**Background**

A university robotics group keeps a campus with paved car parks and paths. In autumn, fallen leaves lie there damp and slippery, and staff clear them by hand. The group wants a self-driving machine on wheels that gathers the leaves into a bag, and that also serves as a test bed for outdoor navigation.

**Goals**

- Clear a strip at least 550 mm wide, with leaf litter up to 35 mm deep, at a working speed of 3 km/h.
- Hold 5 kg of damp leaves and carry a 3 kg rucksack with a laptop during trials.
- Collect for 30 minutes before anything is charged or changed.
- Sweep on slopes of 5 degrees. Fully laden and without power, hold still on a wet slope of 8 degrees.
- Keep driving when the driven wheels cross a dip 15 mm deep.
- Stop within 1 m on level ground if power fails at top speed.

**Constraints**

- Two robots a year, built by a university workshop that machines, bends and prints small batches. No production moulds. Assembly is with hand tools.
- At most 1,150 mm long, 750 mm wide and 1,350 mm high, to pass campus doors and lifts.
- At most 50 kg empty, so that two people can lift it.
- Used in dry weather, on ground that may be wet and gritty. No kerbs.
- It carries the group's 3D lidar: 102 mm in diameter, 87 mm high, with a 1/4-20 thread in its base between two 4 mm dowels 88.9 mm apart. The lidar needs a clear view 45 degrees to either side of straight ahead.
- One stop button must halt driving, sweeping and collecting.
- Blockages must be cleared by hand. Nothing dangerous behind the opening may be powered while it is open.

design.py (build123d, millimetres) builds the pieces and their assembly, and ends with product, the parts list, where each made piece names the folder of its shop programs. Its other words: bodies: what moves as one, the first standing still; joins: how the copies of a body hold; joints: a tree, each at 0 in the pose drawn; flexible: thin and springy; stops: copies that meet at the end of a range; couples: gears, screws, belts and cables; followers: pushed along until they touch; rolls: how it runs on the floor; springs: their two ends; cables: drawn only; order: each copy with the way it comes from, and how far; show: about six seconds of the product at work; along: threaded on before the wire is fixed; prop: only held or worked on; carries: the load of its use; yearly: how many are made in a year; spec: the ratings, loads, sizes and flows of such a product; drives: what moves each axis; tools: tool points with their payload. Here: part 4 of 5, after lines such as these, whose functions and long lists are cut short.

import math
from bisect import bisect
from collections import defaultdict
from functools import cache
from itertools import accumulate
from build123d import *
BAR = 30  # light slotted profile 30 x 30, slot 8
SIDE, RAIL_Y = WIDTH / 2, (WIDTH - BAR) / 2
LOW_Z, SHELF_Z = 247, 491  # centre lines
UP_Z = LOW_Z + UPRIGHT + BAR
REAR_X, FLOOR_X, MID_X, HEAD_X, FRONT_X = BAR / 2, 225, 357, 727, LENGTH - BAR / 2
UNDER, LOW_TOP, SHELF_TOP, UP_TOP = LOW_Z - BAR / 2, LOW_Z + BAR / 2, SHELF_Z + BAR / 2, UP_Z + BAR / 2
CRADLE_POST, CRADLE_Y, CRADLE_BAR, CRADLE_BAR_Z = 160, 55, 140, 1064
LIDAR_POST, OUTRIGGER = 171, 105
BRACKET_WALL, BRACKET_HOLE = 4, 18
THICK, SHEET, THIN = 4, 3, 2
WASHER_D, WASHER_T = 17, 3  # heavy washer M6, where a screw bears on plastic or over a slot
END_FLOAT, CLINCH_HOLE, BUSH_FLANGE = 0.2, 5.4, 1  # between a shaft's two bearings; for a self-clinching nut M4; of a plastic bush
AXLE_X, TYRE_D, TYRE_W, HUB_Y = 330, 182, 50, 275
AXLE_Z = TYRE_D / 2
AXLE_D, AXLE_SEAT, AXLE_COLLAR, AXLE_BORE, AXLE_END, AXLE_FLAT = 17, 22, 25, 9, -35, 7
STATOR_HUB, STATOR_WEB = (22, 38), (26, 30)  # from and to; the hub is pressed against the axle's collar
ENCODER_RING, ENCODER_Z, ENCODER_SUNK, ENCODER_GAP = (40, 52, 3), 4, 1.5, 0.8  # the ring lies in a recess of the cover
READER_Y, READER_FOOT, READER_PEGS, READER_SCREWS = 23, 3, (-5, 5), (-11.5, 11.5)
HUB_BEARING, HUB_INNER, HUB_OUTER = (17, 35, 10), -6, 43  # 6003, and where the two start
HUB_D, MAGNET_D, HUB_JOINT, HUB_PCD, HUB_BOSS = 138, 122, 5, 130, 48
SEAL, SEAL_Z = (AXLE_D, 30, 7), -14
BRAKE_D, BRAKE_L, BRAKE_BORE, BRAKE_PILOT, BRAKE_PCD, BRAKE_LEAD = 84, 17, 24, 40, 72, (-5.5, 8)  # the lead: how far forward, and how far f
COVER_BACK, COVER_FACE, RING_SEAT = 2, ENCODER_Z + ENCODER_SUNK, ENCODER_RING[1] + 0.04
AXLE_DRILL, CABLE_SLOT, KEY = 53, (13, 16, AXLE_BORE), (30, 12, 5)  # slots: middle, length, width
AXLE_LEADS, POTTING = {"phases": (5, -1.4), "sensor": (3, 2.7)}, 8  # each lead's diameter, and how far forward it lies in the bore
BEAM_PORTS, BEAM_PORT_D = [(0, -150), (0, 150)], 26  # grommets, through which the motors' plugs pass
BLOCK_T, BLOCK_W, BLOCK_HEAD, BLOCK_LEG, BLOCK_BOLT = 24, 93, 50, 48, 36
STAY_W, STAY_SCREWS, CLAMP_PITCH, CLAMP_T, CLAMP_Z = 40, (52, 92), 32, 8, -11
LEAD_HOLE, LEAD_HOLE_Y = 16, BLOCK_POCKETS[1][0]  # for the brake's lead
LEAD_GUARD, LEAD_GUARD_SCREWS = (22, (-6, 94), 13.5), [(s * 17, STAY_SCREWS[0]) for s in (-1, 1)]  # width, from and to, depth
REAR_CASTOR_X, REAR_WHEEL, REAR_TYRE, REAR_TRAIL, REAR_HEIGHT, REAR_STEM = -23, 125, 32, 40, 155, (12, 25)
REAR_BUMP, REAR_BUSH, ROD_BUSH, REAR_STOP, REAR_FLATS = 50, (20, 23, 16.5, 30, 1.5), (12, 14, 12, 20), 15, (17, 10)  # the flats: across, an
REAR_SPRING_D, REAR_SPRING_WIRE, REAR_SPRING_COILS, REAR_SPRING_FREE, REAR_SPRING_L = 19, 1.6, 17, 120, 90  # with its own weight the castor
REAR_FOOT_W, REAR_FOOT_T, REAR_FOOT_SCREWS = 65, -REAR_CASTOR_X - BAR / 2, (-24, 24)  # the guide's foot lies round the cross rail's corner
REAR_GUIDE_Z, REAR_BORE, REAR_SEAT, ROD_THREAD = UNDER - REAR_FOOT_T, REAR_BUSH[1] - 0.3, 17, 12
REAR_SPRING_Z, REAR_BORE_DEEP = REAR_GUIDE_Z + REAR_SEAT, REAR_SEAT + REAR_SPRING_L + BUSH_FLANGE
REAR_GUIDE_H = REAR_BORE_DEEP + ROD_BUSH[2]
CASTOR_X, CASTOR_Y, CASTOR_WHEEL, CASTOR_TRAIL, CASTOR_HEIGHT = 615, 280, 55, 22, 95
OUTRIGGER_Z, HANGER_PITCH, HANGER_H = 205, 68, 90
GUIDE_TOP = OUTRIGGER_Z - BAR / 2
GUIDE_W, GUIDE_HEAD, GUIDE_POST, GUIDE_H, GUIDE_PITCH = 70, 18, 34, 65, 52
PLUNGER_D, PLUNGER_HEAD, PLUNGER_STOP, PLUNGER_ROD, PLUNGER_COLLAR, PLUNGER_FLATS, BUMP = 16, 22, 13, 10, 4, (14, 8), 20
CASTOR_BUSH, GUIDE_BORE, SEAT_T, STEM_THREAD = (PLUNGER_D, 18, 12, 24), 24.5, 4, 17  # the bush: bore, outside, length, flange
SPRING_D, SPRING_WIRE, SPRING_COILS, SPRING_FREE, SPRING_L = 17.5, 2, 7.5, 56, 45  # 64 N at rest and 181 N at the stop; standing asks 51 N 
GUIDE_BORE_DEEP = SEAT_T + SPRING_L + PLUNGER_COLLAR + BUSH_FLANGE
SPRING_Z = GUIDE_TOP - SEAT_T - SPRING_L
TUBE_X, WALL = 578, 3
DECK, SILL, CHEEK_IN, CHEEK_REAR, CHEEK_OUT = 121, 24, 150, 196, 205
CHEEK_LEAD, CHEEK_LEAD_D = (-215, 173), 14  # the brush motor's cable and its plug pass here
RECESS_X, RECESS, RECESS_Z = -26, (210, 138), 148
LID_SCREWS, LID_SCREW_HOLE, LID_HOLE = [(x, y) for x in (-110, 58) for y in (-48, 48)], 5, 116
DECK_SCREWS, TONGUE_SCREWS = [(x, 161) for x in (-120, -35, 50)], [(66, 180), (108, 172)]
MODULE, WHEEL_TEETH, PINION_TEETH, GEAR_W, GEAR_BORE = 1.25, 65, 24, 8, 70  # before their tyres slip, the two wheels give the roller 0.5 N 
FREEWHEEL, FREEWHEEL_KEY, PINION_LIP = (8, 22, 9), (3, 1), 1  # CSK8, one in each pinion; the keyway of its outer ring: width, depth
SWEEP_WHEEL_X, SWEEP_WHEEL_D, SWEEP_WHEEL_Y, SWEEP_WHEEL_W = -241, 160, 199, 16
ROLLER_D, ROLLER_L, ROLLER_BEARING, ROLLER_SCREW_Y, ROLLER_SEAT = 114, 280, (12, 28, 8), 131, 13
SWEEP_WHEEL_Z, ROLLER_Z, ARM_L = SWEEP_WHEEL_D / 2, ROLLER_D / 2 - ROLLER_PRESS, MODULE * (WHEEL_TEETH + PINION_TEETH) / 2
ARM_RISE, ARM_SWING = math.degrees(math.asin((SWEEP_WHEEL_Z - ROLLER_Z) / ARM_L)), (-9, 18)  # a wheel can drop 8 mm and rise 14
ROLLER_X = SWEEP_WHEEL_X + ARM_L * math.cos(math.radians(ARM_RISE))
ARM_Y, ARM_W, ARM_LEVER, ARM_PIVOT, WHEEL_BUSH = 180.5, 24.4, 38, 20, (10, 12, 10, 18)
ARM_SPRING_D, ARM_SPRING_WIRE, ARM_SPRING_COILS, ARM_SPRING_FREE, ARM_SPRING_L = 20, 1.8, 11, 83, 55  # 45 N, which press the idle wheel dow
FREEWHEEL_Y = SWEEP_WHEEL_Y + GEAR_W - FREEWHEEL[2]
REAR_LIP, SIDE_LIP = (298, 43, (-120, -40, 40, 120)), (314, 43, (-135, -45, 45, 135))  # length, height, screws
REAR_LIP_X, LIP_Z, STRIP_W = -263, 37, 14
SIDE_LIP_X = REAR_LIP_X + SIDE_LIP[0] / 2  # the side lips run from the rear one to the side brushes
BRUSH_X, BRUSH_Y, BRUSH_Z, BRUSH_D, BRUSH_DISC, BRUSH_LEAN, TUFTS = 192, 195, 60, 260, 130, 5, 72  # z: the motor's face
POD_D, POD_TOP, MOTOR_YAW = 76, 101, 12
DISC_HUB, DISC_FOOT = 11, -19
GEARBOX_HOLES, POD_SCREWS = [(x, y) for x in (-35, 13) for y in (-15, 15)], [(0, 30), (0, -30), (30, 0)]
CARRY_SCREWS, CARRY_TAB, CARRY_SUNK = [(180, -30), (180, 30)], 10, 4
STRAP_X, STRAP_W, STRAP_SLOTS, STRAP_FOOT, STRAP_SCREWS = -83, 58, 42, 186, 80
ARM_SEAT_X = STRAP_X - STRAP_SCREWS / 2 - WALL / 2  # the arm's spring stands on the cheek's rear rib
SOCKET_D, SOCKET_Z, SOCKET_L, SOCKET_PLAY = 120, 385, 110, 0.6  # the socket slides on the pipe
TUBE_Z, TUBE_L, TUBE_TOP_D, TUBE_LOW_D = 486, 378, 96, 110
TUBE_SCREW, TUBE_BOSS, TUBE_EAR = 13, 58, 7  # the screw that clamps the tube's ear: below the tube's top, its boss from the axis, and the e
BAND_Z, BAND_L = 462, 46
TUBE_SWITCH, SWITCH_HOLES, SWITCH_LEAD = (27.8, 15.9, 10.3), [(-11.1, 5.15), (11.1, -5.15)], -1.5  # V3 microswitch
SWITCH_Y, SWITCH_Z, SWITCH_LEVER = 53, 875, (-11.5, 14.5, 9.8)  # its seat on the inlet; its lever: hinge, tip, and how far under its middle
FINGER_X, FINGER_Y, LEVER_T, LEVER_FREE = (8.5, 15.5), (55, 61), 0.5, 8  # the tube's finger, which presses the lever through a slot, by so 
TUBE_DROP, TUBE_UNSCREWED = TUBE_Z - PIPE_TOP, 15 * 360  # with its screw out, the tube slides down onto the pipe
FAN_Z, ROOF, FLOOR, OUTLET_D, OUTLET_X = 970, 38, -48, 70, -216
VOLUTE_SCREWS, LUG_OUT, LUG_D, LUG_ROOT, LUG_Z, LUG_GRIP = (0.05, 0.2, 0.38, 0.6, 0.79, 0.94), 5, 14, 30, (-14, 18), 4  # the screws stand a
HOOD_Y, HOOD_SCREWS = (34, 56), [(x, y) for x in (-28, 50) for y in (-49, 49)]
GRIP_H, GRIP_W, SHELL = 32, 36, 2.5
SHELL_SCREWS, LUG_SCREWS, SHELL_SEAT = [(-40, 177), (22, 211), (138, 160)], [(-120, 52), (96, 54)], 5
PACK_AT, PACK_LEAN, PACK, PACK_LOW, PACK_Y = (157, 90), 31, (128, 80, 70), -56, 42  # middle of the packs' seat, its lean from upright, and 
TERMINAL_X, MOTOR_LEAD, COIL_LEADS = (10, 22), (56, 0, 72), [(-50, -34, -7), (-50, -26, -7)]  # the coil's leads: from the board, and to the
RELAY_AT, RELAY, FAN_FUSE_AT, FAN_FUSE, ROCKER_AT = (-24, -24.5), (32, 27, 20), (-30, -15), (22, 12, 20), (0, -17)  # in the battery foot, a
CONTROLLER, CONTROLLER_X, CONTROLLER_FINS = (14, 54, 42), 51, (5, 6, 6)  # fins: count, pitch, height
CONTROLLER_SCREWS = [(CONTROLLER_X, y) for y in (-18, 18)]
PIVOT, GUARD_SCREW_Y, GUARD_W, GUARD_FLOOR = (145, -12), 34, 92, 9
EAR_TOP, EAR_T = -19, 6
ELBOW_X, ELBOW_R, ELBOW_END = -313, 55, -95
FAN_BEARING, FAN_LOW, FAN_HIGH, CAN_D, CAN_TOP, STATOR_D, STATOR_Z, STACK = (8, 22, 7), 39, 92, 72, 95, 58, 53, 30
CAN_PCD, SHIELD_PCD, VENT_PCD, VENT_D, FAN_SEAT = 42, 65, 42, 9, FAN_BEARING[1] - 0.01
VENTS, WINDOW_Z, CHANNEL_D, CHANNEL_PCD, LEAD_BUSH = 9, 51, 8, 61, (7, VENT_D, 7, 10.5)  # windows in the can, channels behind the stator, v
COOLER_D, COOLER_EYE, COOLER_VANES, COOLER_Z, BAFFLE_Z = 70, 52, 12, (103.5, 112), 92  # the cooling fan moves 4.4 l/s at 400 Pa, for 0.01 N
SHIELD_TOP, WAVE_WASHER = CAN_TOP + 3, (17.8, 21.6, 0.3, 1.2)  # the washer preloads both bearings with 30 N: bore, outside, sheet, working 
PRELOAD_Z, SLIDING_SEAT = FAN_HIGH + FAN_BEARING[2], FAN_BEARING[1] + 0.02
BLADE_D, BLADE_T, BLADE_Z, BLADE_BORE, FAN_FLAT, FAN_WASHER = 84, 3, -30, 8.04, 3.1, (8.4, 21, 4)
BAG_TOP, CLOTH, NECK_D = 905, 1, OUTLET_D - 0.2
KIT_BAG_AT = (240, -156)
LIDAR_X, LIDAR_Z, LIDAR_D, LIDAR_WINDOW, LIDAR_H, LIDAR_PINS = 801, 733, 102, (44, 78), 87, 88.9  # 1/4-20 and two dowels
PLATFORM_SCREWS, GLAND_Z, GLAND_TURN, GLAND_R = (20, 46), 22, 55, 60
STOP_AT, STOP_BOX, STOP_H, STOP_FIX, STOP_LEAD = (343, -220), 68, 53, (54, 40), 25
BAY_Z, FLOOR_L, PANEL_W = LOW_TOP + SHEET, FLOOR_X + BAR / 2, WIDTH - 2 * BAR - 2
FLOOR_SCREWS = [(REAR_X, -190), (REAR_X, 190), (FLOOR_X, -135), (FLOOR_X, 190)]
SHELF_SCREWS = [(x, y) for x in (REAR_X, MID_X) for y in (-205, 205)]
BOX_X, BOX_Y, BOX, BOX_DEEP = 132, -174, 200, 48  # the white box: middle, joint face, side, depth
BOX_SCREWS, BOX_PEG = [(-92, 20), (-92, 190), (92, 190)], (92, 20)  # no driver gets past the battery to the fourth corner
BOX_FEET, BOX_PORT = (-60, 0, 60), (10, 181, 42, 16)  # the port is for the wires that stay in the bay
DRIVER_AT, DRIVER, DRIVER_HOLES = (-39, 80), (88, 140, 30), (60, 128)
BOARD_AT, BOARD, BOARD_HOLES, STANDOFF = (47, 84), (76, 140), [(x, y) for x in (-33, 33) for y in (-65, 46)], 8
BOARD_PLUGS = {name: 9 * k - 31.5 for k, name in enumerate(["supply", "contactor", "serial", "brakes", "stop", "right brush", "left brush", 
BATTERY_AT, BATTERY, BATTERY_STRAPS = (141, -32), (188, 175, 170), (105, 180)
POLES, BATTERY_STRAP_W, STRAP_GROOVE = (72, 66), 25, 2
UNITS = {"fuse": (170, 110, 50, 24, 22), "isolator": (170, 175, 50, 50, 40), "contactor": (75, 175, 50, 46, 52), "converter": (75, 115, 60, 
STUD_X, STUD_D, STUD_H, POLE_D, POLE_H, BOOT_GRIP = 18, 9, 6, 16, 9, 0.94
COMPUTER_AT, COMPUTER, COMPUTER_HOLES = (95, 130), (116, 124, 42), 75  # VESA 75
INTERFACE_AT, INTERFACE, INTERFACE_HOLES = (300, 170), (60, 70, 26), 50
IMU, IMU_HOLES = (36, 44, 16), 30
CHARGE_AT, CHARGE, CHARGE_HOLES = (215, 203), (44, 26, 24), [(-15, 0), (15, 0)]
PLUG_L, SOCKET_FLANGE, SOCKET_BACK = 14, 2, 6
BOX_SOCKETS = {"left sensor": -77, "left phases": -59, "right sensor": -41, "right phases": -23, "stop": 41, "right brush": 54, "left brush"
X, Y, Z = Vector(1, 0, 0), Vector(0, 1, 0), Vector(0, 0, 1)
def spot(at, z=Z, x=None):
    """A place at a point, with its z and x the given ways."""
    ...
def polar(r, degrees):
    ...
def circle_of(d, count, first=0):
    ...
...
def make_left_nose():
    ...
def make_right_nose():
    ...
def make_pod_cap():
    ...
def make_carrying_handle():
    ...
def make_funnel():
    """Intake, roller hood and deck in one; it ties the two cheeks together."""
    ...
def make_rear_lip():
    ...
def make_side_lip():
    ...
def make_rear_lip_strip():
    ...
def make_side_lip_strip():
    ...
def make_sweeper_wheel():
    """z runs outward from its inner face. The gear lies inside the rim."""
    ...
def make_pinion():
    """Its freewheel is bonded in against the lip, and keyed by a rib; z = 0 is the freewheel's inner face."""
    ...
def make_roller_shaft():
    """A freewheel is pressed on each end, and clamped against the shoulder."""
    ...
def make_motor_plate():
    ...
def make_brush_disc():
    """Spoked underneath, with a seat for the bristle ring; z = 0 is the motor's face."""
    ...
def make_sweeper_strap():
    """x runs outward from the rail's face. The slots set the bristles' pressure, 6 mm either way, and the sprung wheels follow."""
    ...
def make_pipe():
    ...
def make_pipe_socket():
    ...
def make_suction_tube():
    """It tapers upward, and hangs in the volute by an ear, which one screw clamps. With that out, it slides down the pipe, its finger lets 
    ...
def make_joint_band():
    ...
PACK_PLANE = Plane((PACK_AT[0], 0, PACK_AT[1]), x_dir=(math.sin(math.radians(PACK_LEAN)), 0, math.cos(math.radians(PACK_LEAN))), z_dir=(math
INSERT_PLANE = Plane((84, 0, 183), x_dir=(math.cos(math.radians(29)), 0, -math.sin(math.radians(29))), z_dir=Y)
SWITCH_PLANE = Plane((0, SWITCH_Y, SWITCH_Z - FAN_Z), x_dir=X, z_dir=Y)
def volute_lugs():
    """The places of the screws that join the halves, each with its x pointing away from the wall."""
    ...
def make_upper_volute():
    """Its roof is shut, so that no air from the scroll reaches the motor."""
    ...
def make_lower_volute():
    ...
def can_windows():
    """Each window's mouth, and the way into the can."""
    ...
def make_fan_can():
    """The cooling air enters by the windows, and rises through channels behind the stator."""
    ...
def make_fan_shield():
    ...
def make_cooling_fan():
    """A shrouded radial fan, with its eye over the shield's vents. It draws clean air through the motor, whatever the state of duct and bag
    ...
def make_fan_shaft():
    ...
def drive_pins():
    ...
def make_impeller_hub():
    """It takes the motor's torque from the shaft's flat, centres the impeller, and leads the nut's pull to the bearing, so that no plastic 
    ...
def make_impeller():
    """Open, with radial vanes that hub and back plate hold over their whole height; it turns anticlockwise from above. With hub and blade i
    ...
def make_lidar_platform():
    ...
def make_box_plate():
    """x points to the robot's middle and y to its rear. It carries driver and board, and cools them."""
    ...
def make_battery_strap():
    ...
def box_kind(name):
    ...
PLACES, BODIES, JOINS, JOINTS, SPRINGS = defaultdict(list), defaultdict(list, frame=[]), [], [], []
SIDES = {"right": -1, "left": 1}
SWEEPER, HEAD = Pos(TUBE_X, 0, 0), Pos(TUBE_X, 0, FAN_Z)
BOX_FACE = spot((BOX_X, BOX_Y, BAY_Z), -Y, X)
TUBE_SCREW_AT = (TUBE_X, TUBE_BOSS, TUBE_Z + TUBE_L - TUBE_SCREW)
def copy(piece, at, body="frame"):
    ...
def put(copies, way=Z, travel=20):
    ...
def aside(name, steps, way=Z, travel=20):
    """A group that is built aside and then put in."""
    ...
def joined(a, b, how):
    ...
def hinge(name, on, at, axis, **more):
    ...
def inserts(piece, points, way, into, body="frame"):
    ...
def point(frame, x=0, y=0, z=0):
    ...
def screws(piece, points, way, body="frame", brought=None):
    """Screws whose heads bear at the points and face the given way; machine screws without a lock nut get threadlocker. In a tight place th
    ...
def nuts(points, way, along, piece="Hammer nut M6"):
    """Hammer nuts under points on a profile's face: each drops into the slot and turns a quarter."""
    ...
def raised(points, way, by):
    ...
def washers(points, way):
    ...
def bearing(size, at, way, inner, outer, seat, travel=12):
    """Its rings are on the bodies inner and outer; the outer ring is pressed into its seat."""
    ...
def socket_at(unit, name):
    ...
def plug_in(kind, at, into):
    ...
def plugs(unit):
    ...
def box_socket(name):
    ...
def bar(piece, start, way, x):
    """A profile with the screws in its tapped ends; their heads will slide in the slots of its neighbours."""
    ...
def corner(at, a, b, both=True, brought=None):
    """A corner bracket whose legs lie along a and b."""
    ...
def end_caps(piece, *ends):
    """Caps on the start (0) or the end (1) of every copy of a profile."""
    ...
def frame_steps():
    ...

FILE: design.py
def hub_steps(side):
    s, wheel = SIDES[side], side + " wheel"
    out, at = Y * s, spot((AXLE_X, s * HUB_Y, AXLE_Z), Y * s, X * -s)
    hinge(wheel, "frame", at.position, Y)
    axle, stator = copy("Axle", at), copy("Hub stator", at)
    cover, shell = copy("Hub cover", at, wheel), copy("Hub shell", at, wheel)
    steps = put(axle) + put(copy("Key", spot(point(at, 0, 3 - AXLE_SEAT / 2, KEY[0]), -Z, Y)), -Z, 10)
    steps += put(joined(stator, axle, "press"), out, 50) + put(copy("Encoder reader", at), -out)
    steps += screws("Button screw M3x8", [point(at, x, READER_Y, STATOR_WEB[0] - READER_FOOT) for x in READER_SCREWS], -out)
    steps += aside(side + " hub cover", put(cover) + bearing(6003, at * Pos(0, 0, HUB_INNER), out, "frame", wheel, cover)
                   + put(joined(copy("Encoder ring", at * Pos(0, 0, ENCODER_Z), wheel), cover, "glue"), out) + put(joined(copy("Shaft seal", at * Pos(0, 0, SEAL_Z), wheel), cover, "press"), -out), -out, 50)
    steps += aside(side + " hub shell", put(shell) + put(joined(copy("Hub magnets", at, wheel), shell, "glue"), -out, 40) + bearing(6003, at * Pos(0, 0, HUB_OUTER), -out, "frame", wheel, shell, 50), out, 55)
    steps += screws("Button screw M4x10", [point(at, x, y, COVER_BACK) for x, y in circle_of(HUB_PCD, 6)], -out, wheel)  # the cover is bedded in flange sealant
    steps.append({"put": [joined(copy("Potting", spot(point(at, z=AXLE_END), out, X)), axle, "glue")], "in_place": "poured"})
    return steps + put(joined(copy("Tyre", at, wheel), shell, "glue"), out, 55) + put(joined(copy("Hub cap", at, wheel), shell, "press"), out, 10)


def drive_steps():
    beam = Pos(AXLE_X, 0, UNDER)
    steps = [step for s in SIDES.values() for step in nuts([(AXLE_X + x, s * RAIL_Y, UNDER) for x in (-BLOCK_BOLT, BLOCK_BOLT)], -Z, X) + nuts([(AXLE_X, s * SIDE, LOW_Z)], Y * s, X)]
    steps += aside("beam", put(copy("Drive beam", beam)) + aside("inertial sensor", put(copy("Inertial sensor", beam * Pos(0, 0, -SHEET))) + plugs("Inertial sensor"), -Z, 60)
                   + screws("Button screw M4x10", [point(beam, 0, s * IMU_HOLES / 2) for s in SIDES.values()], Z)
                   + put([copy("Beam grommet", beam * Pos(x, y)) for x, y in BEAM_PORTS], Z, 10), -Z)
    for side, s in SIDES.items():
        out, face = Y * s, spot((AXLE_X, s * SIDE, AXLE_Z), Y * s, X * -s)
        stay = put(copy("Block stay", face)) + put([copy("Brake body", face * Pos(0, 0, SHEET)), copy("Brake rotor", face * Pos(0, 0, SHEET), side + " wheel")], out)
        stay += screws("Button screw M4x10", [point(face, x, y) for x, y in brake_screws()], -out)
        drive = put(copy("Drive block", face)) + aside(side + " brake", stay, out) + screws("Button screw M6x12", [point(face, 0, y, SHEET) for y in STAY_SCREWS], out)
        drive += aside(side + " hub motor", hub_steps(side), out, 40) + put(copy("Axle clamp", spot(point(face, 0, -AXLE_FLAT, CLAMP_Z), -Z, X)), -out, 30)
        drive += screws("Cap screw M6x20", [point(face, x * CLAMP_PITCH / 2, -AXLE_FLAT - CLAMP_T, CLAMP_Z) for x in (-1, 1)], -Z)
        drive += put(copy("Lead guard", face * Pos(0, 0, -BLOCK_T)), -out) + screws("Button screw M4x10", [point(face, x, y, -BLOCK_T - SHEET) for x, y in LEAD_GUARD_SCREWS], -out)
        steps += aside(side + " drive", drive, -Z, 90) + screws("Cap screw M6x60", [(AXLE_X + x, s * RAIL_Y, UNDER - SHEET - BLOCK_HEAD) for x in (-BLOCK_BOLT, BLOCK_BOLT)], -Z)
        steps += screws("Button screw M6x10", [(AXLE_X, s * (SIDE + SHEET), LOW_Z)], out)
    return steps


def castor(piece, name, on, at, trail, wheel):
    """The parts of a swivel castor whose head is on a body."""
    axle = spot((at.position.X - trail, at.position.Y, wheel / 2), Y, X)
    hinge(name + " swivel", on, at.position, Z)
    hinge(name + " wheel", name + " swivel", axle.position, Y)
    return [copy(piece + " head", at, on), copy(piece + " fork", at, name + " swivel"), copy(piece + " wheel", axle, name + " wheel"), copy(piece + " tyre", axle, name + " wheel")]


def rear_castor_steps():
    """The plunger enters its guide from below. The castor's stem gets threadlocker."""
    travel, on_axis = "rear castor travel", lambda z: Vector(REAR_CASTOR_X, 0, z)
    foot, top = Pos(on_axis(REAR_HEIGHT)), on_axis(REAR_GUIDE_Z + REAR_GUIDE_H)
    JOINTS.append({"name": travel, "type": "slide", "on": "frame", "moves": travel, "at": foot.position, "axis": Z, "range": [0, REAR_BUMP]})
    post, spring = copy("Rear guide", Pos(on_axis(REAR_GUIDE_Z))), copy("Rear spring", Pos(on_axis(REAR_SPRING_Z)))
    SPRINGS.append({"copy": spring, "from": ["frame", on_axis(REAR_SPRING_Z + REAR_SPRING_L)], "to": [travel, on_axis(REAR_SPRING_Z)]})
    steps = put(post) + put(joined(copy("Rod bush", spot(on_axis(REAR_GUIDE_Z + REAR_BORE_DEEP), -Z)), post, "press"), -Z, 125)
    steps += put(joined(copy("Rear bush", spot(on_axis(REAR_GUIDE_Z), -Z)), post, "press"), -Z) + put(spring, -Z, 115) + put(copy("Rear plunger", foot, travel), -Z, 125)
    steps += put(copy("Heavy washer M6", Pos(top), travel)) + screws("Button screw M6x12", [top + Z * WASHER_T], Z, travel)
    steps += put(castor("Rear castor", "rear castor", travel, foot, REAR_TRAIL, REAR_WHEEL), -Z, 30)
    behind, under = ([(x, y, z) for y in REAR_FOOT_SCREWS] for x, z in ((0, LOW_Z), (REAR_X, UNDER)))
    return (nuts(behind, -X, Y) + nuts(under, -Z, Y) + aside("rear castor", steps, (-X - Z).normalized(), 45)
            + screws("Button screw M6x16", raised(behind, -X, REAR_FOOT_T), -X) + screws("Button screw M6x16", raised(under, -Z, REAR_FOOT_T), -Z))


def front_castor_steps(side):
    """The slotted brackets are set upright and alike on both sides. The castor's stem gets threadlocker, and is tightened against the plunger's flats."""
    s, name = SIDES[side], side + " castor"
    y, out, travel = s * CASTOR_Y, Y * s, side + " castor travel"
    foot = Pos(CASTOR_X, y, CASTOR_HEIGHT)
    JOINTS.append({"name": travel, "type": "slide", "on": "frame", "moves": travel, "at": foot.position, "axis": Z, "range": [0, BUMP]})
    spring = copy("Castor spring", Pos(CASTOR_X, y, SPRING_Z))
    SPRINGS.append({"copy": spring, "from": ["frame", (CASTOR_X, y, SPRING_Z + SPRING_L)], "to": [travel, (CASTOR_X, y, SPRING_Z)]})
    under = [(CASTOR_X + k * GUIDE_PITCH / 2, y, GUIDE_TOP) for k in (-1, 1)]
    over = [(CASTOR_X + k * HANGER_PITCH / 2, y, GUIDE_TOP + BAR) for k in (-1, 1)]
    post = copy("Castor guide", spot((CASTOR_X, y, GUIDE_TOP), Z, X * -s))
    guide = put(post) + put(joined(copy("Castor bush", Pos(CASTOR_X, y, GUIDE_TOP - GUIDE_BORE_DEEP)), post, "press"), Z, 70) + put(copy("Plunger", foot, travel), Z, 100)
    guide += put(spring, Z, 85) + put(copy("Spring seat", Pos(CASTOR_X, y, GUIDE_TOP - SEAT_T)), Z, 40)
    steps = bar("Outrigger", (CASTOR_X - OUTRIGGER / 2, y, OUTRIGGER_Z), X, Y) + nuts(under, -Z, X) + aside(side + " guide", guide, -Z, 40)
    steps += screws("Cap screw M6x25", raised(under, -Z, GUIDE_HEAD), -Z) + put(castor("Front castor", name, travel, foot, CASTOR_TRAIL, CASTOR_WHEEL), -Z)
    steps += nuts(over, Z, X) + put([copy("Slotted bracket", spot((x, s * SIDE, z), Z, out)) for x, _, z in over]) + screws("Cap screw M6x12", raised(over, Z, BRACKET_WALL), Z)
    seats = [(x, s * SIDE, LOW_Z) for x, _, _ in over]
    return nuts(seats, out, X) + aside(name, steps, out, 60) + screws("Cap screw M6x12", raised(seats, out, BRACKET_WALL), out)


def lip_steps(piece, at, way, holes):
    face = spot(at, way, Z.cross(way))
    return put(copy(piece, face), way) + put(copy(piece + " strip", face * Pos(0, 0, THIN)), way) + screws("Tapping screw 4.2x16", [point(face, x, 0, 2 * THIN) for x in holes], way)


def nose_steps(side):
    s, brush = SIDES[side], side + " brush"
    pod = SWEEPER * pod_place(s)
    up, shaft = Plane(pod).z_dir, pod * Rot(0, 0, s * 120)
    hinge(brush, "frame", pod.position, up * -s)
    nose, disc = copy(side.capitalize() + " nose", SWEEPER), copy("Brush disc", shaft, brush)
    motor = put(copy("Motor plate", pod)) + put([copy("Brush gearmotor", pod), copy("Brush motor shaft", shaft, brush)], up)
    motor += screws("Button screw M4x8", [point(pod, x, y, -THIN) for x, y in GEARBOX_HOLES], -up)
    steps = put(nose) + put(joined(copy("Pod cap", pod * Pos(0, 0, POD_TOP - BRUSH_Z + 0.5)), nose, "glue"), up) + aside(brush + " motor", motor, -up, 40)
    steps += screws("Tapping screw 4.2x16", [point(pod, x, y, -THIN) for x, y in POD_SCREWS], -up)
    steps += aside(brush, put(disc) + put(joined(copy("Bristle ring", shaft, brush), disc, "glue"), -up), -up)
    return steps + screws("Button screw M4x10", [point(shaft, z=DISC_FOOT)], -up, brush)


def sweeper_steps():
    mesh = Vector(ROLLER_X - SWEEP_WHEEL_X, 0, ROLLER_Z - SWEEP_WHEEL_Z).normalized()
    roller = spot(point(SWEEPER, ROLLER_X, 0, ROLLER_Z), -Y, mesh)
    axle = lambda s, y: point(SWEEPER, SWEEP_WHEEL_X, s * y, SWEEP_WHEEL_Z)
    feet = lambda s, z: [point(SWEEPER, STRAP_X + k * STRAP_SCREWS / 2, s * STRAP_FOOT, z) for k in (-1, 1)]

    def cheek(side):
        s, name = SIDES[side], side + " wheel arm"
        seat, pivot = spot(roller.position + Y * s * CHEEK_IN, Y * s), roller.position + Y * s * ARM_Y
        wall, cup, arm = copy(side.capitalize() + " cheek", SWEEPER), copy("Bearing cup", seat), copy("Wheel arm", SWEEPER * Pos(0, s * ARM_Y), name)
        rib = point(SWEEPER, ARM_SEAT_X, s * ARM_Y, ROLLER_Z + ARM_LEVER)
        spring = copy("Arm spring", spot(rib, -X))
        hinge(name, "frame", pivot, Y, range=ARM_SWING)
        SPRINGS.append({"copy": spring, "from": ["frame", rib], "to": [name, rib - X * ARM_SPRING_L]})
        steps = put(wall) + inserts("Insert M6", feet(s, SILL), -Z, wall) + [{"put": [spring], "path": [X * -10, Z * -90]}]
        steps += aside(name, put(arm) + inserts("Insert M8", [axle(s, ARM_Y + ARM_W / 2)], Y * s, arm, name), -Z, 90)
        steps[-1]["turn"] = {"at": pivot, "axis": Y, "angle": ARM_SWING[0]}
        steps += aside(side + " roller bearing", put(joined(cup, wall, "glue")) + bearing(6001, seat * Pos(0, 0, 1), Y * -s, "roller", "frame", cup), Y * -s, 50)
        return aside(side + " cheek", steps + lip_steps("Side lip", point(SWEEPER, SIDE_LIP_X, s * CHEEK_IN, LIP_Z), Y * -s, SIDE_LIP[2]), Y * s, 70)

    steps = aside("funnel", put(copy("Funnel", SWEEPER)) + lip_steps("Rear lip", point(SWEEPER, REAR_LIP_X, 0, LIP_Z), -X, REAR_LIP[2])) + cheek("left")
    brush = put(copy("Roller shaft", roller, "roller"))
    for half in (roller, roller * Rot(0, 0, 180)):
        brush += put(copy("Roller brush", half, "roller"), Plane(half).x_dir)
        brush += screws("Button screw M4x12", [point(half, ROLLER_SEAT, 0, s * ROLLER_SCREW_Y) for s in SIDES.values()], Plane(half).x_dir, "roller")
    steps += aside("roller", brush, -Y, 370) + cheek("right")
    steps += screws("Tapping screw 4.2x16", [point(SWEEPER, x, s * y, DECK + WALL) for x, y in DECK_SCREWS for s in SIDES.values()], Z)
    for side, s in SIDES.items():  # the freewheels are mounted opposite ways round, and both lock when the robot rolls forward
        name, out = side + " pinion", Y * s
        at = spot(roller.position + out * FREEWHEEL_Y, out, mesh) * Rot(0, 0, 180 / PINION_TEETH)
        hinge(name, side + " wheel arm", roller.position, Y)  # its angle counts from the arm that carries its driving wheel
        pinion = copy("Pinion", at, name)
        rings = [joined(copy("Freewheel inner ring", at, "roller"), "Roller shaft-1", "press"), joined(copy("Freewheel outer ring", at, name), pinion, "glue")]
        steps += aside(name, put(pinion) + put(rings, out, 12), out, 15) + put(copy("Large washer M4", at * Pos(0, 0, FREEWHEEL[2]), "roller"), out)
        steps += screws("Button screw M4x8", [point(at, z=FREEWHEEL[2] + 1)], out, "roller")
    hinge("roller", "right pinion", roller.position, Y)  # it turns with the faster pinion and overruns the other; in reverse it stands still
    for side, s in SIDES.items():
        name, arm, out = side + " sweeper wheel", side + " wheel arm", Y * s
        at = spot(axle(s, SWEEP_WHEEL_Y), out, mesh)
        hinge(name, arm, at.position, Y)
        wheel, bush = copy("Sweeper wheel", at, name), copy("Wheel bush", spot(axle(s, CHEEK_REAR + 0.3 + BUSH_FLANGE), -out), name)
        steps += aside(name, put(wheel) + put(joined(bush, wheel, "press"), -out) + put(joined(copy("Sweeper tyre", at * Pos(0, 0, 1), name), wheel, "glue"), out, 22), out, 25)
        steps += screws("Shoulder screw 10x16", [axle(s, ARM_Y + ARM_W / 2)], out, arm)
        steps += aside(side + " nose", nose_steps(side), X, 75) + screws("Tapping screw 4.2x16", [point(SWEEPER, x, s * y, DECK) for x, y in TONGUE_SCREWS], Z)
        steps += put(copy("Sweeper strap", spot(point(SWEEPER, STRAP_X, s * SIDE), Z, out)), -Z) + screws("Button screw M6x12", feet(s, SILL - THICK), -Z)
    steps += put(copy("Carrying handle", SWEEPER)) + screws("Tapping screw 4.2x16", [point(SWEEPER, x, y, DECK - CARRY_SUNK) for x, y in CARRY_SCREWS], Z)
    steps += put(copy("Lid", SWEEPER), Z, 85) + screws("Tapping screw 4.2x16", [point(SWEEPER, x, y, RECESS_Z) for x, y in LID_SCREWS], Z)
    seats = {s: [point(SWEEPER, STRAP_X + k * STRAP_SLOTS / 2, s * SIDE, LOW_Z) for k in (-1, 1)] for s in SIDES.values()}
    return ([step for s in seats for step in nuts(seats[s], Y * s, X)] + aside("sweeper", steps, X, 440)
            + [step for s in seats for step in screws("Button screw M6x12", raised(seats[s], Y * s, THICK), Y * s)])


def pole(side):
    return Vector(BATTERY_AT[0] + side * POLES[0], BATTERY_AT[1] + POLES[1], BAY_Z + BATTERY[2])


def stud(unit, side):
    x, y, _, _, high = UNITS[unit]
    return Vector(x + side * STUD_X, y, BAY_Z + high + STUD_H)


def bay_steps():
    on_floor = lambda points, z: [(x, y, BAY_Z + z) for x, y in points]
    taps, steps = floor_nuts(), nuts(on_floor(FLOOR_SCREWS, -SHEET), Z, Y)
    box = put(copy("Box plate", spot(BOX_FACE.position, Z, Y))) + put(copy("Box grommet", BOX_FACE * Pos(*BOX_PORT[:2])), -Y, 10)
    sockets = {name: joined(copy(box_kind(name) + " socket", box_socket(name)), "Box plate-1", "press") for name in BOX_SOCKETS}  # their own clips hold them
    box += put(list(sockets.values()), Y) + put(copy("Wheel driver", BOX_FACE * Pos(*DRIVER_AT)), -Y) + screws("Button screw M4x8", [point(BOX_FACE * Pos(*DRIVER_AT), u, v, -THIN) for u, v in corners(*DRIVER_HOLES)], Y)
    posts = [BOX_FACE * Pos(*BOARD_AT) * Pos(u, v) for u, v in BOARD_HOLES]
    box += put([copy("Standoff", at) for at in posts], -Y) + screws("Button screw M3x5", [point(at, z=-THIN) for at in posts], Y)
    box += put(copy("Motion board", BOX_FACE * Pos(*BOARD_AT, STANDOFF)), -Y) + screws("Button screw M3x5", [point(at, z=STANDOFF + 1.6) for at in posts], -Y)
    box += put(copy("Box cover", BOX_FACE), -Y, 50) + screws("Tapping screw 4.2x16", [point(BOX_FACE, u, v, -THIN) for u, v in BOX_SCREWS], Y)
    plate = copy("Floor plate", Pos(0, 0, LOW_TOP))
    floor = put(plate) + put([joined(copy("Clinch nut M4", spot(p, -Z)), plate, "press") for p in on_floor(sum(taps.values(), []), -SHEET)], -Z, 5)
    floor += aside("box", box) + screws("Button screw M4x8", on_floor(taps["box"], THIN), Z)
    floor += put(copy("Battery", Pos(*BATTERY_AT, BAY_Z))) + put([copy("Battery strap", spot((x, BATTERY_AT[1], BAY_Z), Z, Y)) for x in BATTERY_STRAPS], Z, 180)
    floor += screws("Button screw M4x8", on_floor(taps["straps"], THIN), Z)
    floor += put([copy(name.capitalize(), Pos(x, y, BAY_Z)) for name, (x, y, *_) in UNITS.items()]) + screws("Button screw M4x8", on_floor(taps["switchgear"], 3), Z)
    floor += put([joined(copy("Pole boot", Pos(pole(s))), "Battery-1", "press") for s in (-1, 1)])  # the bay is wired on the bench
    floor += put([joined(copy("Stud boot", Pos(stud(name, s) - Z * STUD_H)), name.capitalize() + "-1", "press") for name in UNITS for s in (-1, 1)])
    steps += [{"group": "floor", "steps": floor}, {"put": ["@floor"], "path": [Z * 6, X * -250]}]
    steps += [step for name, socket in sockets.items() for step in plug_in(box_kind(name) + " plug", box_socket(name), socket)]
    steps += screws("Button screw M6x10", on_floor(FLOOR_SCREWS[:2], 0), Z, brought=X * -120) + screws("Button screw M6x10", on_floor(FLOOR_SCREWS[2:], 0), Z)
    seats = [(x, y, SHELF_TOP) for x, y in SHELF_SCREWS]
    shelf = put(copy("Shelf panel", Pos(0, 0, SHELF_TOP))) + put([copy(unit, Pos(*at, SHELF_TOP)) for unit, at in (("Computer", COMPUTER_AT), ("Lidar interface", INTERFACE_AT), ("Charge socket", CHARGE_AT))], -Z)
    shelf += screws("Button screw M4x8", [(x, y, SHELF_TOP + THIN) for x, y in shelf_holes()], Z) + plugs("Computer") + plugs("Lidar interface")
    steps += nuts(seats, Z, Y) + aside("shelf", shelf, Z, 60)
    return steps + screws("Button screw M6x10", raised(seats[:2], Z, THIN), Z, brought=X * -120) + screws("Button screw M6x10", raised(seats[2:], Z, THIN), Z)


def head_steps():
    hinge("fan", "frame", HEAD.position, Z)
    can, shield, shaft, left = copy("Fan can", HEAD), copy("Fan shield", HEAD), copy("Fan shaft", HEAD, "fan"), copy("Left handle shell", HEAD)
    motor = put(can) + bearing(608, HEAD * Pos(0, 0, FAN_LOW), Z, "fan", "frame", can, 60) + put(joined(copy("Fan stator", HEAD), can, "glue"), Z, 45)
    motor += aside("fan rotor", put(shaft) + put(joined(copy("Fan magnet", HEAD * Pos(0, 0, STATOR_Z), "fan"), shaft, "glue"), Z, 45), Z, 140)
    motor += put([copy("Bearing 608 inner ring", HEAD * Pos(0, 0, FAN_HIGH), "fan"), copy("Bearing 608 outer ring", HEAD * Pos(0, 0, FAN_HIGH))])  # its outer ring slides in the shield
    motor += put(copy("Wave washer", HEAD * Pos(0, 0, PRELOAD_Z))) + put(shield)
    motor += screws("Button screw M3x8", [point(HEAD, x, y, SHIELD_TOP) for x, y in circle_of(SHIELD_PCD, 3, 60)], Z)
    motor += put(joined(copy("Lead bush", HEAD * spot(can_windows()[0][0], X)), can, "press"), X, 10)
    motor += put(copy("Cooling fan", HEAD, "fan")) + screws("Button screw M3x8", [point(HEAD, z=COOLER_Z[1] + THIN)], Z, "fan")
    steps = put(copy("Upper volute", HEAD)) + aside("fan motor", motor, Z, 90) + screws("Button screw M4x10", [point(HEAD, x, y, ROOF - WALL) for x, y in circle_of(CAN_PCD, 4, 45)], -Z)
    steps += put(copy("Speed controller", HEAD), Z, 80) + screws("Button screw M4x8", [point(HEAD, x, y, ROOF - WALL) for x, y in CONTROLLER_SCREWS], -Z)
    steps += put(copy("Motor hood", HEAD), Z, 90) + screws("Tapping screw 4.2x16", [point(HEAD, x, y, ROOF - WALL) for x, y in HOOD_SCREWS], -Z)
    hub = copy("Impeller hub", HEAD, "fan")
    impeller = put(hub) + put([joined(copy("Dowel 4x16", HEAD * Pos(x, y, BLADE_Z), "fan"), hub, "press") for x, y in drive_pins()], -Z)
    steps += aside("impeller", impeller + put(joined(copy("Impeller", HEAD, "fan"), hub, "glue"), Z, 65), -Z, 85) + put(copy("Shredder blade", HEAD * Pos(0, 0, BLADE_Z), "fan"), -Z, 30)
    steps += put(copy("Heavy washer M8", spot(point(HEAD, z=BLADE_Z), -Z), "fan"), -Z, 30)
    steps += put(copy("Left-hand lock nut M6", spot(point(HEAD, z=BLADE_Z - FAN_WASHER[2]), -Z), "fan"), -Z, 30)  # it is left-handed, so that a dragging blade tightens it
    lower, switch = copy("Lower volute", HEAD), HEAD * SWITCH_PLANE.location
    hinge("switch lever", "frame", point(switch, SWITCH_LEVER[0], SWITCH_LEVER[2] - LEVER_T, TUBE_SWITCH[2] / 2), Y, range=[0, LEVER_FREE])
    inlet = put(lower) + inserts("Insert M4", [TUBE_SCREW_AT], Y, lower) + put([copy("Tube switch", switch), copy("Tube switch lever", switch, "switch lever")], Y)
    inlet += screws("Tapping screw 2.9x16", [point(switch, u, v, TUBE_SWITCH[2]) for u, v in SWITCH_HOLES], Y)
    steps += aside("lower volute", inlet, -Z, 50) + screws("Tapping screw 4.2x16", [point(HEAD * at, z=-LUG_GRIP) for at in volute_lugs()], -Z)
    seat = HEAD * PACK_PLANE.location
    in_wall = lambda along, out: spot(point(seat, along, -PACK_Y - PACK[1] / 2, out), Y, PACK_PLANE.x_dir)
    shell = put(left) + put(joined(copy("Fan relay", seat * Pos(*RELAY_AT, -SHELL)), left, "glue"), -Y, 45)
    shell += put([joined(copy(piece, in_wall(*at)), left, "press") for piece, at in (("Rocker switch", ROCKER_AT), ("Fan fuse", FAN_FUSE_AT))], Y, 25)  # their own spring clips hold them in the cut-outs
    steps += aside("left shell", shell, Y, 60) + put(copy("Grip insert", HEAD * INSERT_PLANE.location), -Y)
    right = copy("Right handle shell", HEAD)
    steps += put(right, -Y, 60) + screws("Tapping screw 4.2x16", [point(HEAD, x, -SHELL_SEAT, z) for x, z in SHELL_SCREWS + LUG_SCREWS], -Y)
    for y, half in ((PACK_Y, right), (-PACK_Y, left)):
        steps += put(joined(copy("Pack terminal", seat * Pos(0, y)), half, "glue"), PACK_PLANE.z_dir, 12)
        steps += put([copy("Tool pack", seat * Pos(0, y)), joined(copy("Pack latch", seat * Pos(0, y)), half, "snap")], PACK_PLANE.x_dir, 85)
    return steps


def vacuum_steps():
    pipe, socket = copy("Pipe", SWEEPER * Pos(0, 0, DECK + WALL)), copy("Pipe socket", SWEEPER * Pos(0, 0, SOCKET_Z), "tube")
    tube = copy("Suction tube", SWEEPER * Pos(0, 0, TUBE_Z), "tube")
    column = put(socket) + put(joined(tube, socket, "glue")) + put(joined(copy("Joint band", SWEEPER * Pos(0, 0, BAND_Z), "tube"), socket, "glue"), -Z, 130)
    seats = [(HEAD_X, s * GUARD_SCREW_Y, UP_TOP) for s in SIDES.values()]
    joined(pipe, "Funnel-1", "rests")  # the pipe stands in the funnel's socket, and slides in the tube's
    steps = put(pipe, Z, 40) + aside("tube", column, Z, 50) + nuts(seats, Z, Y) + put(copy("Guard", HEAD))
    steps += washers(raised(seats, Z, GUARD_FLOOR), Z) + screws("Cap screw M6x20", raised(seats, Z, GUARD_FLOOR + WASHER_T), Z)
    steps += aside("vacuum head", head_steps(), Z, 220) + screws("Button screw M4x10", raised([TUBE_SCREW_AT], Y, FINGER_Y[1] - TUBE_BOSS), Y, "tube screw")
    JOINTS.append({"name": "tube screw", "type": "screw", "on": "frame", "moves": "tube screw", "at": TUBE_SCREW_AT, "axis": Y, "pitch": 0.7, "range": [0, TUBE_UNSCREWED], "comes_out": True})
    JOINTS.append({"name": "tube", "type": "slide", "on": "frame", "moves": "tube", "at": point(SWEEPER, z=TUBE_Z), "axis": -Z, "range": [0, TUBE_DROP], "after": {"tube screw": TUBE_UNSCREWED},
                   "holds_by": [BODIES["tube screw"][0], tube]})  # at work the screw clamps it at 0; with that out, it sinks onto the pipe
    steps += screws("Cap screw M6x60", [point(HEAD, PIVOT[0], -25, PIVOT[1])], -Y) + put(copy("Lock nut M6", spot(point(HEAD, PIVOT[0], 25, PIVOT[1]), Y)), Y)
    for s in SIDES.values():
        at = Vector(MID_X + BAR / 2, s * CRADLE_Y, FAN_Z + EAR_TOP)
        steps += corner(at, X, Z, both=False) + screws("Cap screw M6x25", [at + X * BRACKET_HOLE + Z * BRACKET_WALL], Z)
        under = at + X * BRACKET_HOLE - Z * EAR_T
        steps += washers([under], -Z) + put(copy("Lock nut M6", spot(under - Z * WASHER_T, -Z)), -Z, 14)
    neck = Pos(TUBE_X + ELBOW_X, 0, BAG_TOP)
    right, left = copy("Right bag panel", neck), copy("Left bag panel", neck)
    elbow, tie = joined(copy("Elbow", HEAD), "Lower volute-1", "glue"), copy("Neck tie", neck * Pos(0, 0, -6))
    zipper = copy("Zip", neck)
    JOINS.extend([piece, panel, how] for piece, how in ((tie, "tie"), (zipper, "sew")) for panel in (right, left))
    bag = put(elbow) + aside("bag", put(right) + put(joined(left, right, "sew"), Y) + put(zipper, -X), -Z, 35) + [{"put": [tie], "in_place": "tied"}]
    return steps + aside("elbow and bag", bag, -X, 540) + put(joined(copy("Kit bag", Pos(*KIT_BAG_AT, SHELF_TOP + THIN)), "Shelf panel-1", "rests"), Z, 20)

def sensor_steps():
    at = Pos(LIDAR_X, 0, LIDAR_Z)
    hinge("lidar", "frame", at.position, Z)
    seats = [(HEAD_X + BAR / 2, 0, LIDAR_Z + z) for z in PLATFORM_SCREWS]
    steps = nuts(seats, X, Z) + put(copy("Lidar platform", at), X) + screws("Button screw M6x12", raised(seats, X, THICK), X)
    steps += put([copy("Lidar body", at), copy("Lidar window", at * Pos(0, 0, LIDAR_WINDOW[0])), copy("Lidar turret", at, "lidar")], Z, 10) + screws("Lidar screw 6.35x11", [point(at, z=-THICK)], -Z)
    stop = Pos(*STOP_AT, UP_TOP)
    seats = [point(stop, k * STOP_FIX[0] / 2, -STOP_FIX[1] / 2) for k in (-1, 1)]
    JOINTS.append({"name": "stop button", "type": "slide", "on": "frame", "moves": "stop button", "at": point(stop, z=STOP_H), "axis": -Z, "range": [0, 5]})
    steps += nuts(seats, Z, X, "Hammer nut M4") + put(copy("Stop base", stop)) + screws("Button screw M4x10", raised(seats, Z, 2.5), Z)
    steps += put(copy("Cable gland", spot(point(stop, 0, STOP_BOX / 2, STOP_LEAD), Y)), Y, 10)
    return steps + put([copy("Stop lid", stop), copy("Stop guard", stop * Pos(0, 0, STOP_H) * Rot(0, 0, 15)), copy("Stop button", stop * Pos(0, 0, STOP_H), "stop button")], Z, 40)


def finishing_steps():
    steps = [step for piece, *ends in (("Lower side rail", 0, 1), ("Upper side rail", 0, 1), ("Top post", 1), ("Cradle post", 1), ("Cradle bar", 0, 1), ("Lidar post", 1), ("Hanging post", 1)) for step in end_caps(piece, *ends)]
    for on, at, way, room in (("Upper side rail-1", (415, -RAIL_Y, UP_Z), X, Y), ("Upper side rail-1", (690, -RAIL_Y, UP_Z), X, Y), ("Upright-1", (MID_X, -RAIL_Y, 830), Z, X),
                               ("Upright-1", (MID_X, -RAIL_Y, 545), Z, X), ("Lidar post-1", (HEAD_X, 0, 835), Z, X), ("Lower side rail-2", (388, RAIL_Y, LOW_Z), X, -Y)):
        steps.append({"put": [joined(copy("Cable tie", spot(Vector(at) + room * 3, way, room.cross(way))), on, "tie")], "in_place": "tied"})
    return steps


ORDER = (frame_steps() + drive_steps() + bay_steps() + rear_castor_steps() + sweeper_steps() + front_castor_steps("right") + front_castor_steps("left")
         + vacuum_steps() + sensor_steps() + finishing_steps())


def copies(piece, shape):
    return [at * shape for at in PLACES[piece]]


# ================================================================ cables
PORT_Z, TRAY_Z = BAY_Z + BOX_PORT[1], BAY_Z + BOX_PORT[1] + 12  # cables cross the battery on two levels
DRIVER_TERMINALS = {"left sensor": -38, "left phases": -20, "right sensor": -2, "right phases": 16, "bus": 24, "minus": 30, "plus": 37}
IN_PORT = {"bus": -15.5, "minus": -10.5, "plus": -5, "supply": 0.8, "contactor": 6.2, "serial": 11}
FROM_FRONT = ["fan", "left brush", "right brush", "stop", "right phases", "right sensor", "left phases", "left sensor"]  # side by side, nearest the box first


def cable(d, *corners, radius=30, finish="black rubber"):
    """Runs from corner to corner. Each is rounded to the radius, or to its own fourth number, as far as its legs allow."""
    points = [Vector(*tuple(c)[:3]) for c in corners]
    legs = [b - a for a, b in zip(points, points[1:])]
    ways = [leg.normalized() for leg in legs]
    slopes = [0, *(math.tan(math.radians(a.get_angle(b)) / 2) for a, b in zip(ways, ways[1:])), 0]
    stations = [(points[0], ways[0])]
    for k, corner in enumerate(corners[1:-1], 1):
        r = min(*tuple(corner)[3:] or [radius], *(legs[j].length / (slopes[j] + slopes[j + 1]) for j in (k - 1, k)))
        into, out, back = ways[k - 1], ways[k], r * slopes[k]
        middle = [(points[k] + (out - into).normalized() * (math.hypot(r, back) - r), (into + out).normalized())] if slopes[k] > 0.5 else []
        stations += [(points[k] - into * back, into), *middle, (points[k] + out * back, out)]
    stations.append((points[-1], ways[-1]))
    return {"d": d, "finish": finish, "through": [["frame", at, way] for (at, way), after in zip(stations, stations[1:] + [None]) if not after or (after[0] - at).length > 1]}


def terminal(name, beside=0):
    """Where a wire ends on the board or the driver, from the box's face."""
    if name in BOARD_PLUGS:
        return BOARD_AT[0] + BOARD_PLUGS[name] + beside, BOARD_AT[1] + BOARD[1] / 2, STANDOFF + 6
    return DRIVER_AT[0] + DRIVER_TERMINALS[name], DRIVER_AT[1] + DRIVER[1] / 2 + 8, 21


def into_box(name, beside=0):
    """The last corners of a wire that stays in the bay: it passes the box's port and drops into its terminal."""
    u, end = BOX_PORT[0] + IN_PORT[name] + beside, terminal(name, beside)
    return (BOX_X + u, BATTERY_AT[1], PORT_Z), (*point(BOX_FACE, u, BOX_PORT[1], end[2]), end[2] - 2), point(BOX_FACE, *end)


def onto_box(name, over=0):
    """The last corners of a lead that crosses the battery and ends in its plug on the box."""
    (x, y, z), lane = point(box_socket(name), z=PLUG_L), BOX_Y + 76 + 8 * FROM_FRONT.index(name)
    return (FLOOR_L + 25, lane, TRAY_Z + over), (x, lane, TRAY_Z + over, 18), (x, y + 14, z + over), (x, y, z + over)


def box_wires():
    """From each socket to its terminal; the brakes' cores come through the sensor sockets."""
    at, row, wires = lambda *local: point(BOX_FACE, *local), BOX_PORT[1], []
    for name, u in BOX_SOCKETS.items():
        end = terminal(name)
        wires.append(cable({"Phase": 5, "Sensor": 3}.get(box_kind(name), 2.5), at(u, row, SOCKET_BACK), at(u, row, end[2]), at(*end)))
    for side, s in SIDES.items():
        (u, v, z), socket, deep = terminal("brakes", 1.4 * s), BOX_SOCKETS[side + " sensor"] + 4, 37 + 2 * s
        wires.append(cable(2.5, at(socket, row, SOCKET_BACK), at(socket, row, deep), at(u, v + 10, deep), at(u, v + 10, z), at(u, v, z), radius=8))
    return wires


def from_plug(unit, name, straight=30):
    """The first two corners of a cable that leaves a plug."""
    socket = socket_at(unit, name)
    return [socket.origin + socket.z_dir * (PLUG_L + out) for out in (0, straight)]


def into_plug(unit, name, straight=30):
    return from_plug(unit, name, straight)[::-1]


def link(d, a, b, over, finish="red rubber"):
    """A wire from stud to stud."""
    return cable(d, a, (a.X, a.Y, BAY_Z + over), (b.X, b.Y, BAY_Z + over), b, radius=4 * d, finish=finish)


def supply_cables():
    minus, plus = (pole(s) + Z * (POLE_H - 3) for s in (-1, 1))
    fuse, switched, isolated = stud("fuse", 1), stud("contactor", -1), stud("isolator", -1)
    low, high = ([stud("converter", s) + Vector(*polar(2.2, turn)) for turn in turns] for s, turns in ((-1, (90, 210, 330)), (1, (90, 270))))
    branch, charge = stud("branch fuse", -1), Vector(CHARGE_AT[0] - CHARGE[0] / 2, CHARGE_AT[1], SHELF_TOP - 14)
    converter, contactor = (Vector(UNITS[name][0] + UNITS[name][2] / 2, UNITS[name][1], BAY_Z + 14) for name in ("converter", "contactor"))
    return [cable(5, plus + Y * 8, plus + Y * 45, fuse + Z * 70, fuse, finish="red rubber"),
            link(5, stud("fuse", -1), stud("isolator", 1), 85), link(5, isolated - Y * 1.7, stud("contactor", 1), 90),
            link(3, isolated + Y * 2.7, stud("branch fuse", 1), 72), link(3, branch - Y * 2, high[0], 80),
            cable(3, charge + Y * 5, charge + Vector(-22, 5, 0), (160, 213, 420), branch + Vector(0, 2, 90), branch + Y * 2, finish="red rubber"),
            cable(3, charge - Y * 5, charge + Vector(-22, -5, 0), (160, 198, 400), low[0] + Z * 85, low[0]),
            cable(5, switched, switched + Z * 80, (128, 90, PORT_Z), *into_box("plus"), finish="red rubber"),
            cable(5, minus - Y * 8, (*(minus - Y * 36), 18), (BOX_X - 0.5, -5, PORT_Z), *into_box("minus")[1:]), cable(3, minus + Y * 8, minus + Y * 45, low[1] + Z * 60, low[1]),
            cable(2.5, high[1], high[1] + Z * 70, (151, 80, PORT_Z), *into_box("supply", 1.4), finish="red rubber"),
            cable(2.5, low[2], low[2] + Z * 45, (145, 72, PORT_Z), *into_box("supply", -1.4)),
            cable(4, contactor - Y * 14, contactor + Vector(24, -14, 0), (124, 140, 380), (169, 90, PORT_Z), *into_box("contactor")),
            cable(4, converter + Y * 12, converter + Vector(26, 12, 0), (135, 135, 400), (200, 125, 420), *into_plug("Computer", "supply")),
            cable(4, converter - Y * 12, converter + Vector(26, -12, 0), (135, 85, 340), (240, 85, 350), *into_plug("Lidar interface", "supply", 50)),
            cable(4, *from_plug("Computer", "network"), *into_plug("Lidar interface", "network"), finish="blue rubber"),
            cable(4, *from_plug("Computer", "serial", 42), (209, 20, 470), *into_box("serial")),
            cable(4, *from_plug("Computer", "bus", 20), *into_box("bus"))]


def drive_cables(side):
    """Phases and sensor lead leave the hollow axle, and the brake's lead joins them under the guard; with the brush motor's cable they rise through the beam."""
    s = SIDES[side]
    hub, port, leads = s * HUB_Y, s * BEAM_PORTS[1][1], []
    rise = s * (HUB_Y + AXLE_END - 16)
    onward = lambda x, y, z, bow: [(x, rise, z, 18), (x, port + s * y, z, 18), (x, port + s * y, 280), (x + 16 + 2 * bow, port - s * 25, 360), (x + bow, port - s * 60, TRAY_Z - 1.5 * bow)]
    for name, at, reach, y, z, bow, over in (("phases", 18, -34, 3, 205, 0, 0), ("sensor", 15, 19, 3.5, 211, 8, -1.7)):
        d, forward = AXLE_LEADS[name]
        x = AXLE_X + forward
        leads.append(cable(d, (x, hub + s * at, AXLE_Z + reach), (x, hub + s * at, AXLE_Z, 3.2 * d), (x, rise, AXLE_Z, 16), *onward(x, y, z, bow), *onto_box(f"{side} {name}", over), radius=60))
    x, y = AXLE_X + BRAKE_LEAD[0], s * (SIDE + SHEET + BRAKE_LEAD[1])
    leads.append(cable(3, (x, y, AXLE_Z + BRAKE_D / 2 - 0.5), (x, y, AXLE_Z + LEAD_HOLE_Y, 10), (x, rise, AXLE_Z + LEAD_HOLE_Y, 10), *onward(x, 3.5, 211, -8), *onto_box(side + " sensor", 1.7), radius=60))
    motor, (x, y) = SWEEPER * pod_place(s), (TUBE_X + CHEEK_LEAD[0], s * CHEEK_LEAD[1])
    return leads + [cable(4, point(motor, -94.4, 0, 16.5), point(motor, -115, 0, 16.5), (TUBE_X, y, DECK - 11), (x, y, DECK - 11, 14), (x, y, 155), (AXLE_X + 2.6, port - s * 2.5, 195), (AXLE_X + 2.6, port - s * 2.5, 270),
                          (AXLE_X + 30, port - s * 40, 330), (AXLE_X - 40, -100 + 4 * -s, 385 - 10 * s), *onto_box(f"{side} brush"), radius=60)]


def head_cables():
    foot = HEAD * PACK_PLANE.location
    at = lambda *local: point(foot, *local)
    blade, (x, y), (long, wide, _), (fuse, level) = sum(TERMINAL_X) / 2, RELAY_AT, RELAY, FAN_FUSE_AT
    wall, switch = -PACK_Y - PACK[1] / 2, point(HEAD * SWITCH_PLANE.location, TUBE_SWITCH[0] / 2, SWITCH_LEAD, TUBE_SWITCH[2] / 2)
    tag = wall + FAN_FUSE[2] + 2
    to_controller = lambda y: [point(HEAD, x, y, MOTOR_LEAD[2]) for x in (95, CONTROLLER_X + CONTROLLER[0] / 2)]
    from_coil = lambda lead: [at(x - long / 2, *lead[1:]), (*(at(*lead) - PACK_PLANE.x_dir * 10), 9)]
    return [cable(3, at(blade, -PACK_Y - 6, -SHELL), at(blade, -PACK_Y - 6, level), at(fuse + 5, -PACK_Y - 6, level), at(fuse + 5, tag, level), radius=9, finish="red rubber"),
            cable(3, at(fuse - 5, tag, level), at(fuse - 5, y - wide / 2, level), finish="red rubber"),
            cable(3, at(x, y + wide / 2, -13), at(x, -1.7, -13), *to_controller(1.7), radius=9, finish="red rubber"),
            cable(3, at(blade, 6 - PACK_Y, -SHELL), at(blade, 6 - PACK_Y, -14), at(blade, PACK_Y - 6, -14), at(blade, PACK_Y - 6, -SHELL), finish="blue rubber"),
            cable(3, at(blade, PACK_Y + 6, -SHELL), at(blade, PACK_Y + 6, -13), at(x, PACK_Y + 6, -13), at(x, 1.7, -13), *to_controller(-1.7), radius=9),
            *(cable(3, point(HEAD, CONTROLLER_X - CONTROLLER[0] / 2, u, WINDOW_Z + v), point(HEAD, 25, u, WINDOW_Z + v), finish="blue rubber") for u, v in circle_of(3.6, 3, 30)),
            *(cable(1.5, at(u, wall + 17, -18.6), at(u, y + u, -18.6), at(x + long / 2, y + u, -18.6), radius=4.5) for u in (-3.5, 3.5)),
            cable(3, *from_coil(COIL_LEADS[1]), (707, 43, 990), (702, 57, 960), (698, switch.Y, 905), switch + X * 50, switch),
            cable(3, *from_coil(COIL_LEADS[0]), (708, 50, 990), (706, 62, 960), (706, 62, UP_Z), (706, 3 - RAIL_Y + BAR / 2, UP_Z, 12), (392, 3 - RAIL_Y + BAR / 2, UP_Z, 14), (385, -220, 866),
                  (MID_X + 18, -231, 852), (MID_X + 18, -231, 515), (388, -165, 405), (320, -115, 405), *onto_box("fan"), radius=50)]


def sensor_cables():
    gland, stop = Vector(*polar(1, GLAND_TURN)), Vector(*STOP_AT, UP_TOP + STOP_LEAD)
    lidar, port, tie = Vector(LIDAR_X, 0, LIDAR_Z + GLAND_Z), BEAM_PORTS[1][1] - 3, HEAD_X + BAR / 2 + 3
    return [cable(5, lidar + gland * GLAND_R, lidar + gland * (GLAND_R + 22), (835, 60, 838), (772, 25, 876), (tie, 0, 866, 18), (tie, 0, 810, 17), (tie, -50, 810), (675, -75, 830), (610, -78, 705), (447, -75, 560),
                  (400, -35, 500), (415, -10, 400), (385, -80, 345), (390, -40, 300), (420, 70, 320), (425, RAIL_Y - 18, LOW_Z + 6, 25), (335, RAIL_Y - 18, LOW_Z + 6, 25),
                  *into_plug("Lidar interface", "lidar", 70), radius=120),
            cable(4, stop + Y * 11, (*(stop + Y * 76), 18), (*(stop + Vector(48, 76, 0)), 18), (402, -208, 868), (MID_X + 18, -243, 858), (MID_X + 18, -243, 510), (402, -170, 375), (345, -75, 372), *onto_box("stop"), radius=50),
            cable(3, *from_plug("Inertial sensor", "data"), (AXLE_X - 3, port, 195), (AXLE_X - 3, port, 250, 20), (300, 140, 290), (240, 145, 440), *into_plug("Computer", "inertial", 40)),
            cable(4, (119, -195, 620), (92, -205, 605), (50, -245, 545), (35, -266, 490), (50, -268, 445), (190, -262, 527), (272, -264, 548), (272, -232, 552), (170, -232, 560), (50, -212, 518), (-22, -190, 522), (-22, -150, 450),
                  (50, -60, 455), *into_plug("Computer", "service", 45), radius=150)]


CABLES = supply_cables() + box_wires() + drive_cables("right") + drive_cables("left") + head_cables() + sensor_cables()


if __name__ == "__main__":
    assembly = Compound(children=[
        *copies("Lower side rail", make_lower_side_rail()),  # Lower side rail
        *copies("Upper side rail", make_upper_side_rail()),  # Upper side rail
        *copies("Upright", make_upright()),  # Upright
        *copies("Cross rail", make_cross_rail()),  # Cross rail
        *copies("Shelf rail", make_shelf_rail()),  # Shelf rail
        *copies("Top post", make_top_post()),  # Top post
        *copies("Top rail", make_top_rail()),  # Top rail
        *copies("Hanging post", make_hanging_post()),  # Hanging post
        *copies("Cradle post", make_cradle_post()),  # Cradle post
        *copies("Cradle bar", make_cradle_bar()),  # Cradle bar
        *copies("Lidar post", make_lidar_post()),  # Lidar post
        *copies("Outrigger", make_outrigger()),  # Outrigger
        *copies("Floor plate", make_floor_plate()),  # Floor plate
        *copies("Shelf panel", make_shelf_panel()),  # Shelf panel
        *copies("Drive beam", make_drive_beam()),  # Drive beam
        *copies("Block stay", make_block_stay()),  # Block stay
        *copies("Motor plate", make_motor_plate()),  # Motor plate
        *copies("Side lip strip", make_side_lip_strip()),  # Side lip strip
        *copies("Rear lip strip", make_rear_lip_strip()),  # Rear lip strip
        *copies("Lidar platform", make_lidar_platform()),  # Lidar platform
        *copies("Box plate", make_box_plate()),  # Box plate
        *copies("Battery strap", make_battery_strap()),  # Battery strap
        *copies("Sweeper strap", make_sweeper_strap()),  # Sweeper strap
        *copies("Drive block", make_drive_block()),  # Drive block
        *copies("Axle clamp", make_axle_clamp()),  # Axle clamp
        *copies("Lead guard", make_lead_guard()),  # Lead guard
        *copies("Axle", make_axle()),  # Axle
        *copies("Hub shell", make_hub_shell()),  # Hub shell
        *copies("Hub cover", make_hub_cover()),  # Hub cover
        *copies("Hub cap", make_hub_cap()),  # Hub cap
        *copies("Rear guide", make_rear_guide()),  # Rear guide
        *copies("Rear plunger", make_rear_plunger()),  # Rear plunger
        *copies("Rear spring", make_rear_spring()),  # Rear spring
        *copies("Castor guide", make_castor_guide()),  # Castor guide
        *copies("Plunger", make_plunger()),  # Plunger
        *copies("Spring seat", make_spring_seat()),  # Spring seat
        *copies("Castor spring", make_castor_spring()),  # Castor spring
        *copies("Lid", make_lid()),  # Lid
        *copies("Left cheek", make_left_cheek()),  # Left cheek
        *copies("Right cheek", make_right_cheek()),  # Right cheek
        *copies("Left nose", make_left_nose()),  # Left nose
        *copies("Right nose", make_right_nose()),  # Right nose
        *copies("Bearing cup", make_bearing_cup()),  # Bearing cup
        *copies("Wheel arm", make_wheel_arm()),  # Wheel arm
        *copies("Arm spring", make_arm_spring()),  # Arm spring
        *copies("Pod cap", make_pod_cap()),  # Pod cap
        *copies("Carrying handle", make_carrying_handle()),  # Carrying handle
        *copies("Funnel", make_funnel()),  # Funnel
        *copies("Side lip", make_side_lip()),  # Side lip
        *copies("Rear lip", make_rear_lip()),  # Rear lip
        *copies("Sweeper wheel", make_sweeper_wheel()),  # Sweeper wheel
        *copies("Pinion", make_pinion()),  # Pinion
        *copies("Roller shaft", make_roller_shaft()),  # Roller shaft
        *copies("Brush disc", make_brush_disc()),  # Brush disc
        *copies("Pipe", make_pipe()),  # Pipe
        *copies("Pipe socket", make_pipe_socket()),  # Pipe socket
        *copies("Suction tube", make_suction_tube()),  # Suction tube
        *copies("Joint band", make_joint_band()),  # Joint band
        *copies("Upper volute", make_upper_volute()),  # Upper volute
        *copies("Lower volute", make_lower_volute()),  # Lower volute
        *copies("Fan can", make_fan_can()),  # Fan can
        *copies("Fan shield", make_fan_shield()),  # Fan shield
        *copies("Fan shaft", make_fan_shaft()),  # Fan shaft
        *copies("Cooling fan", make_cooling_fan()),  # Cooling fan
        *copies("Impeller", make_impeller()),  # Impeller
        *copies("Impeller hub", make_impeller_hub()),  # Impeller hub
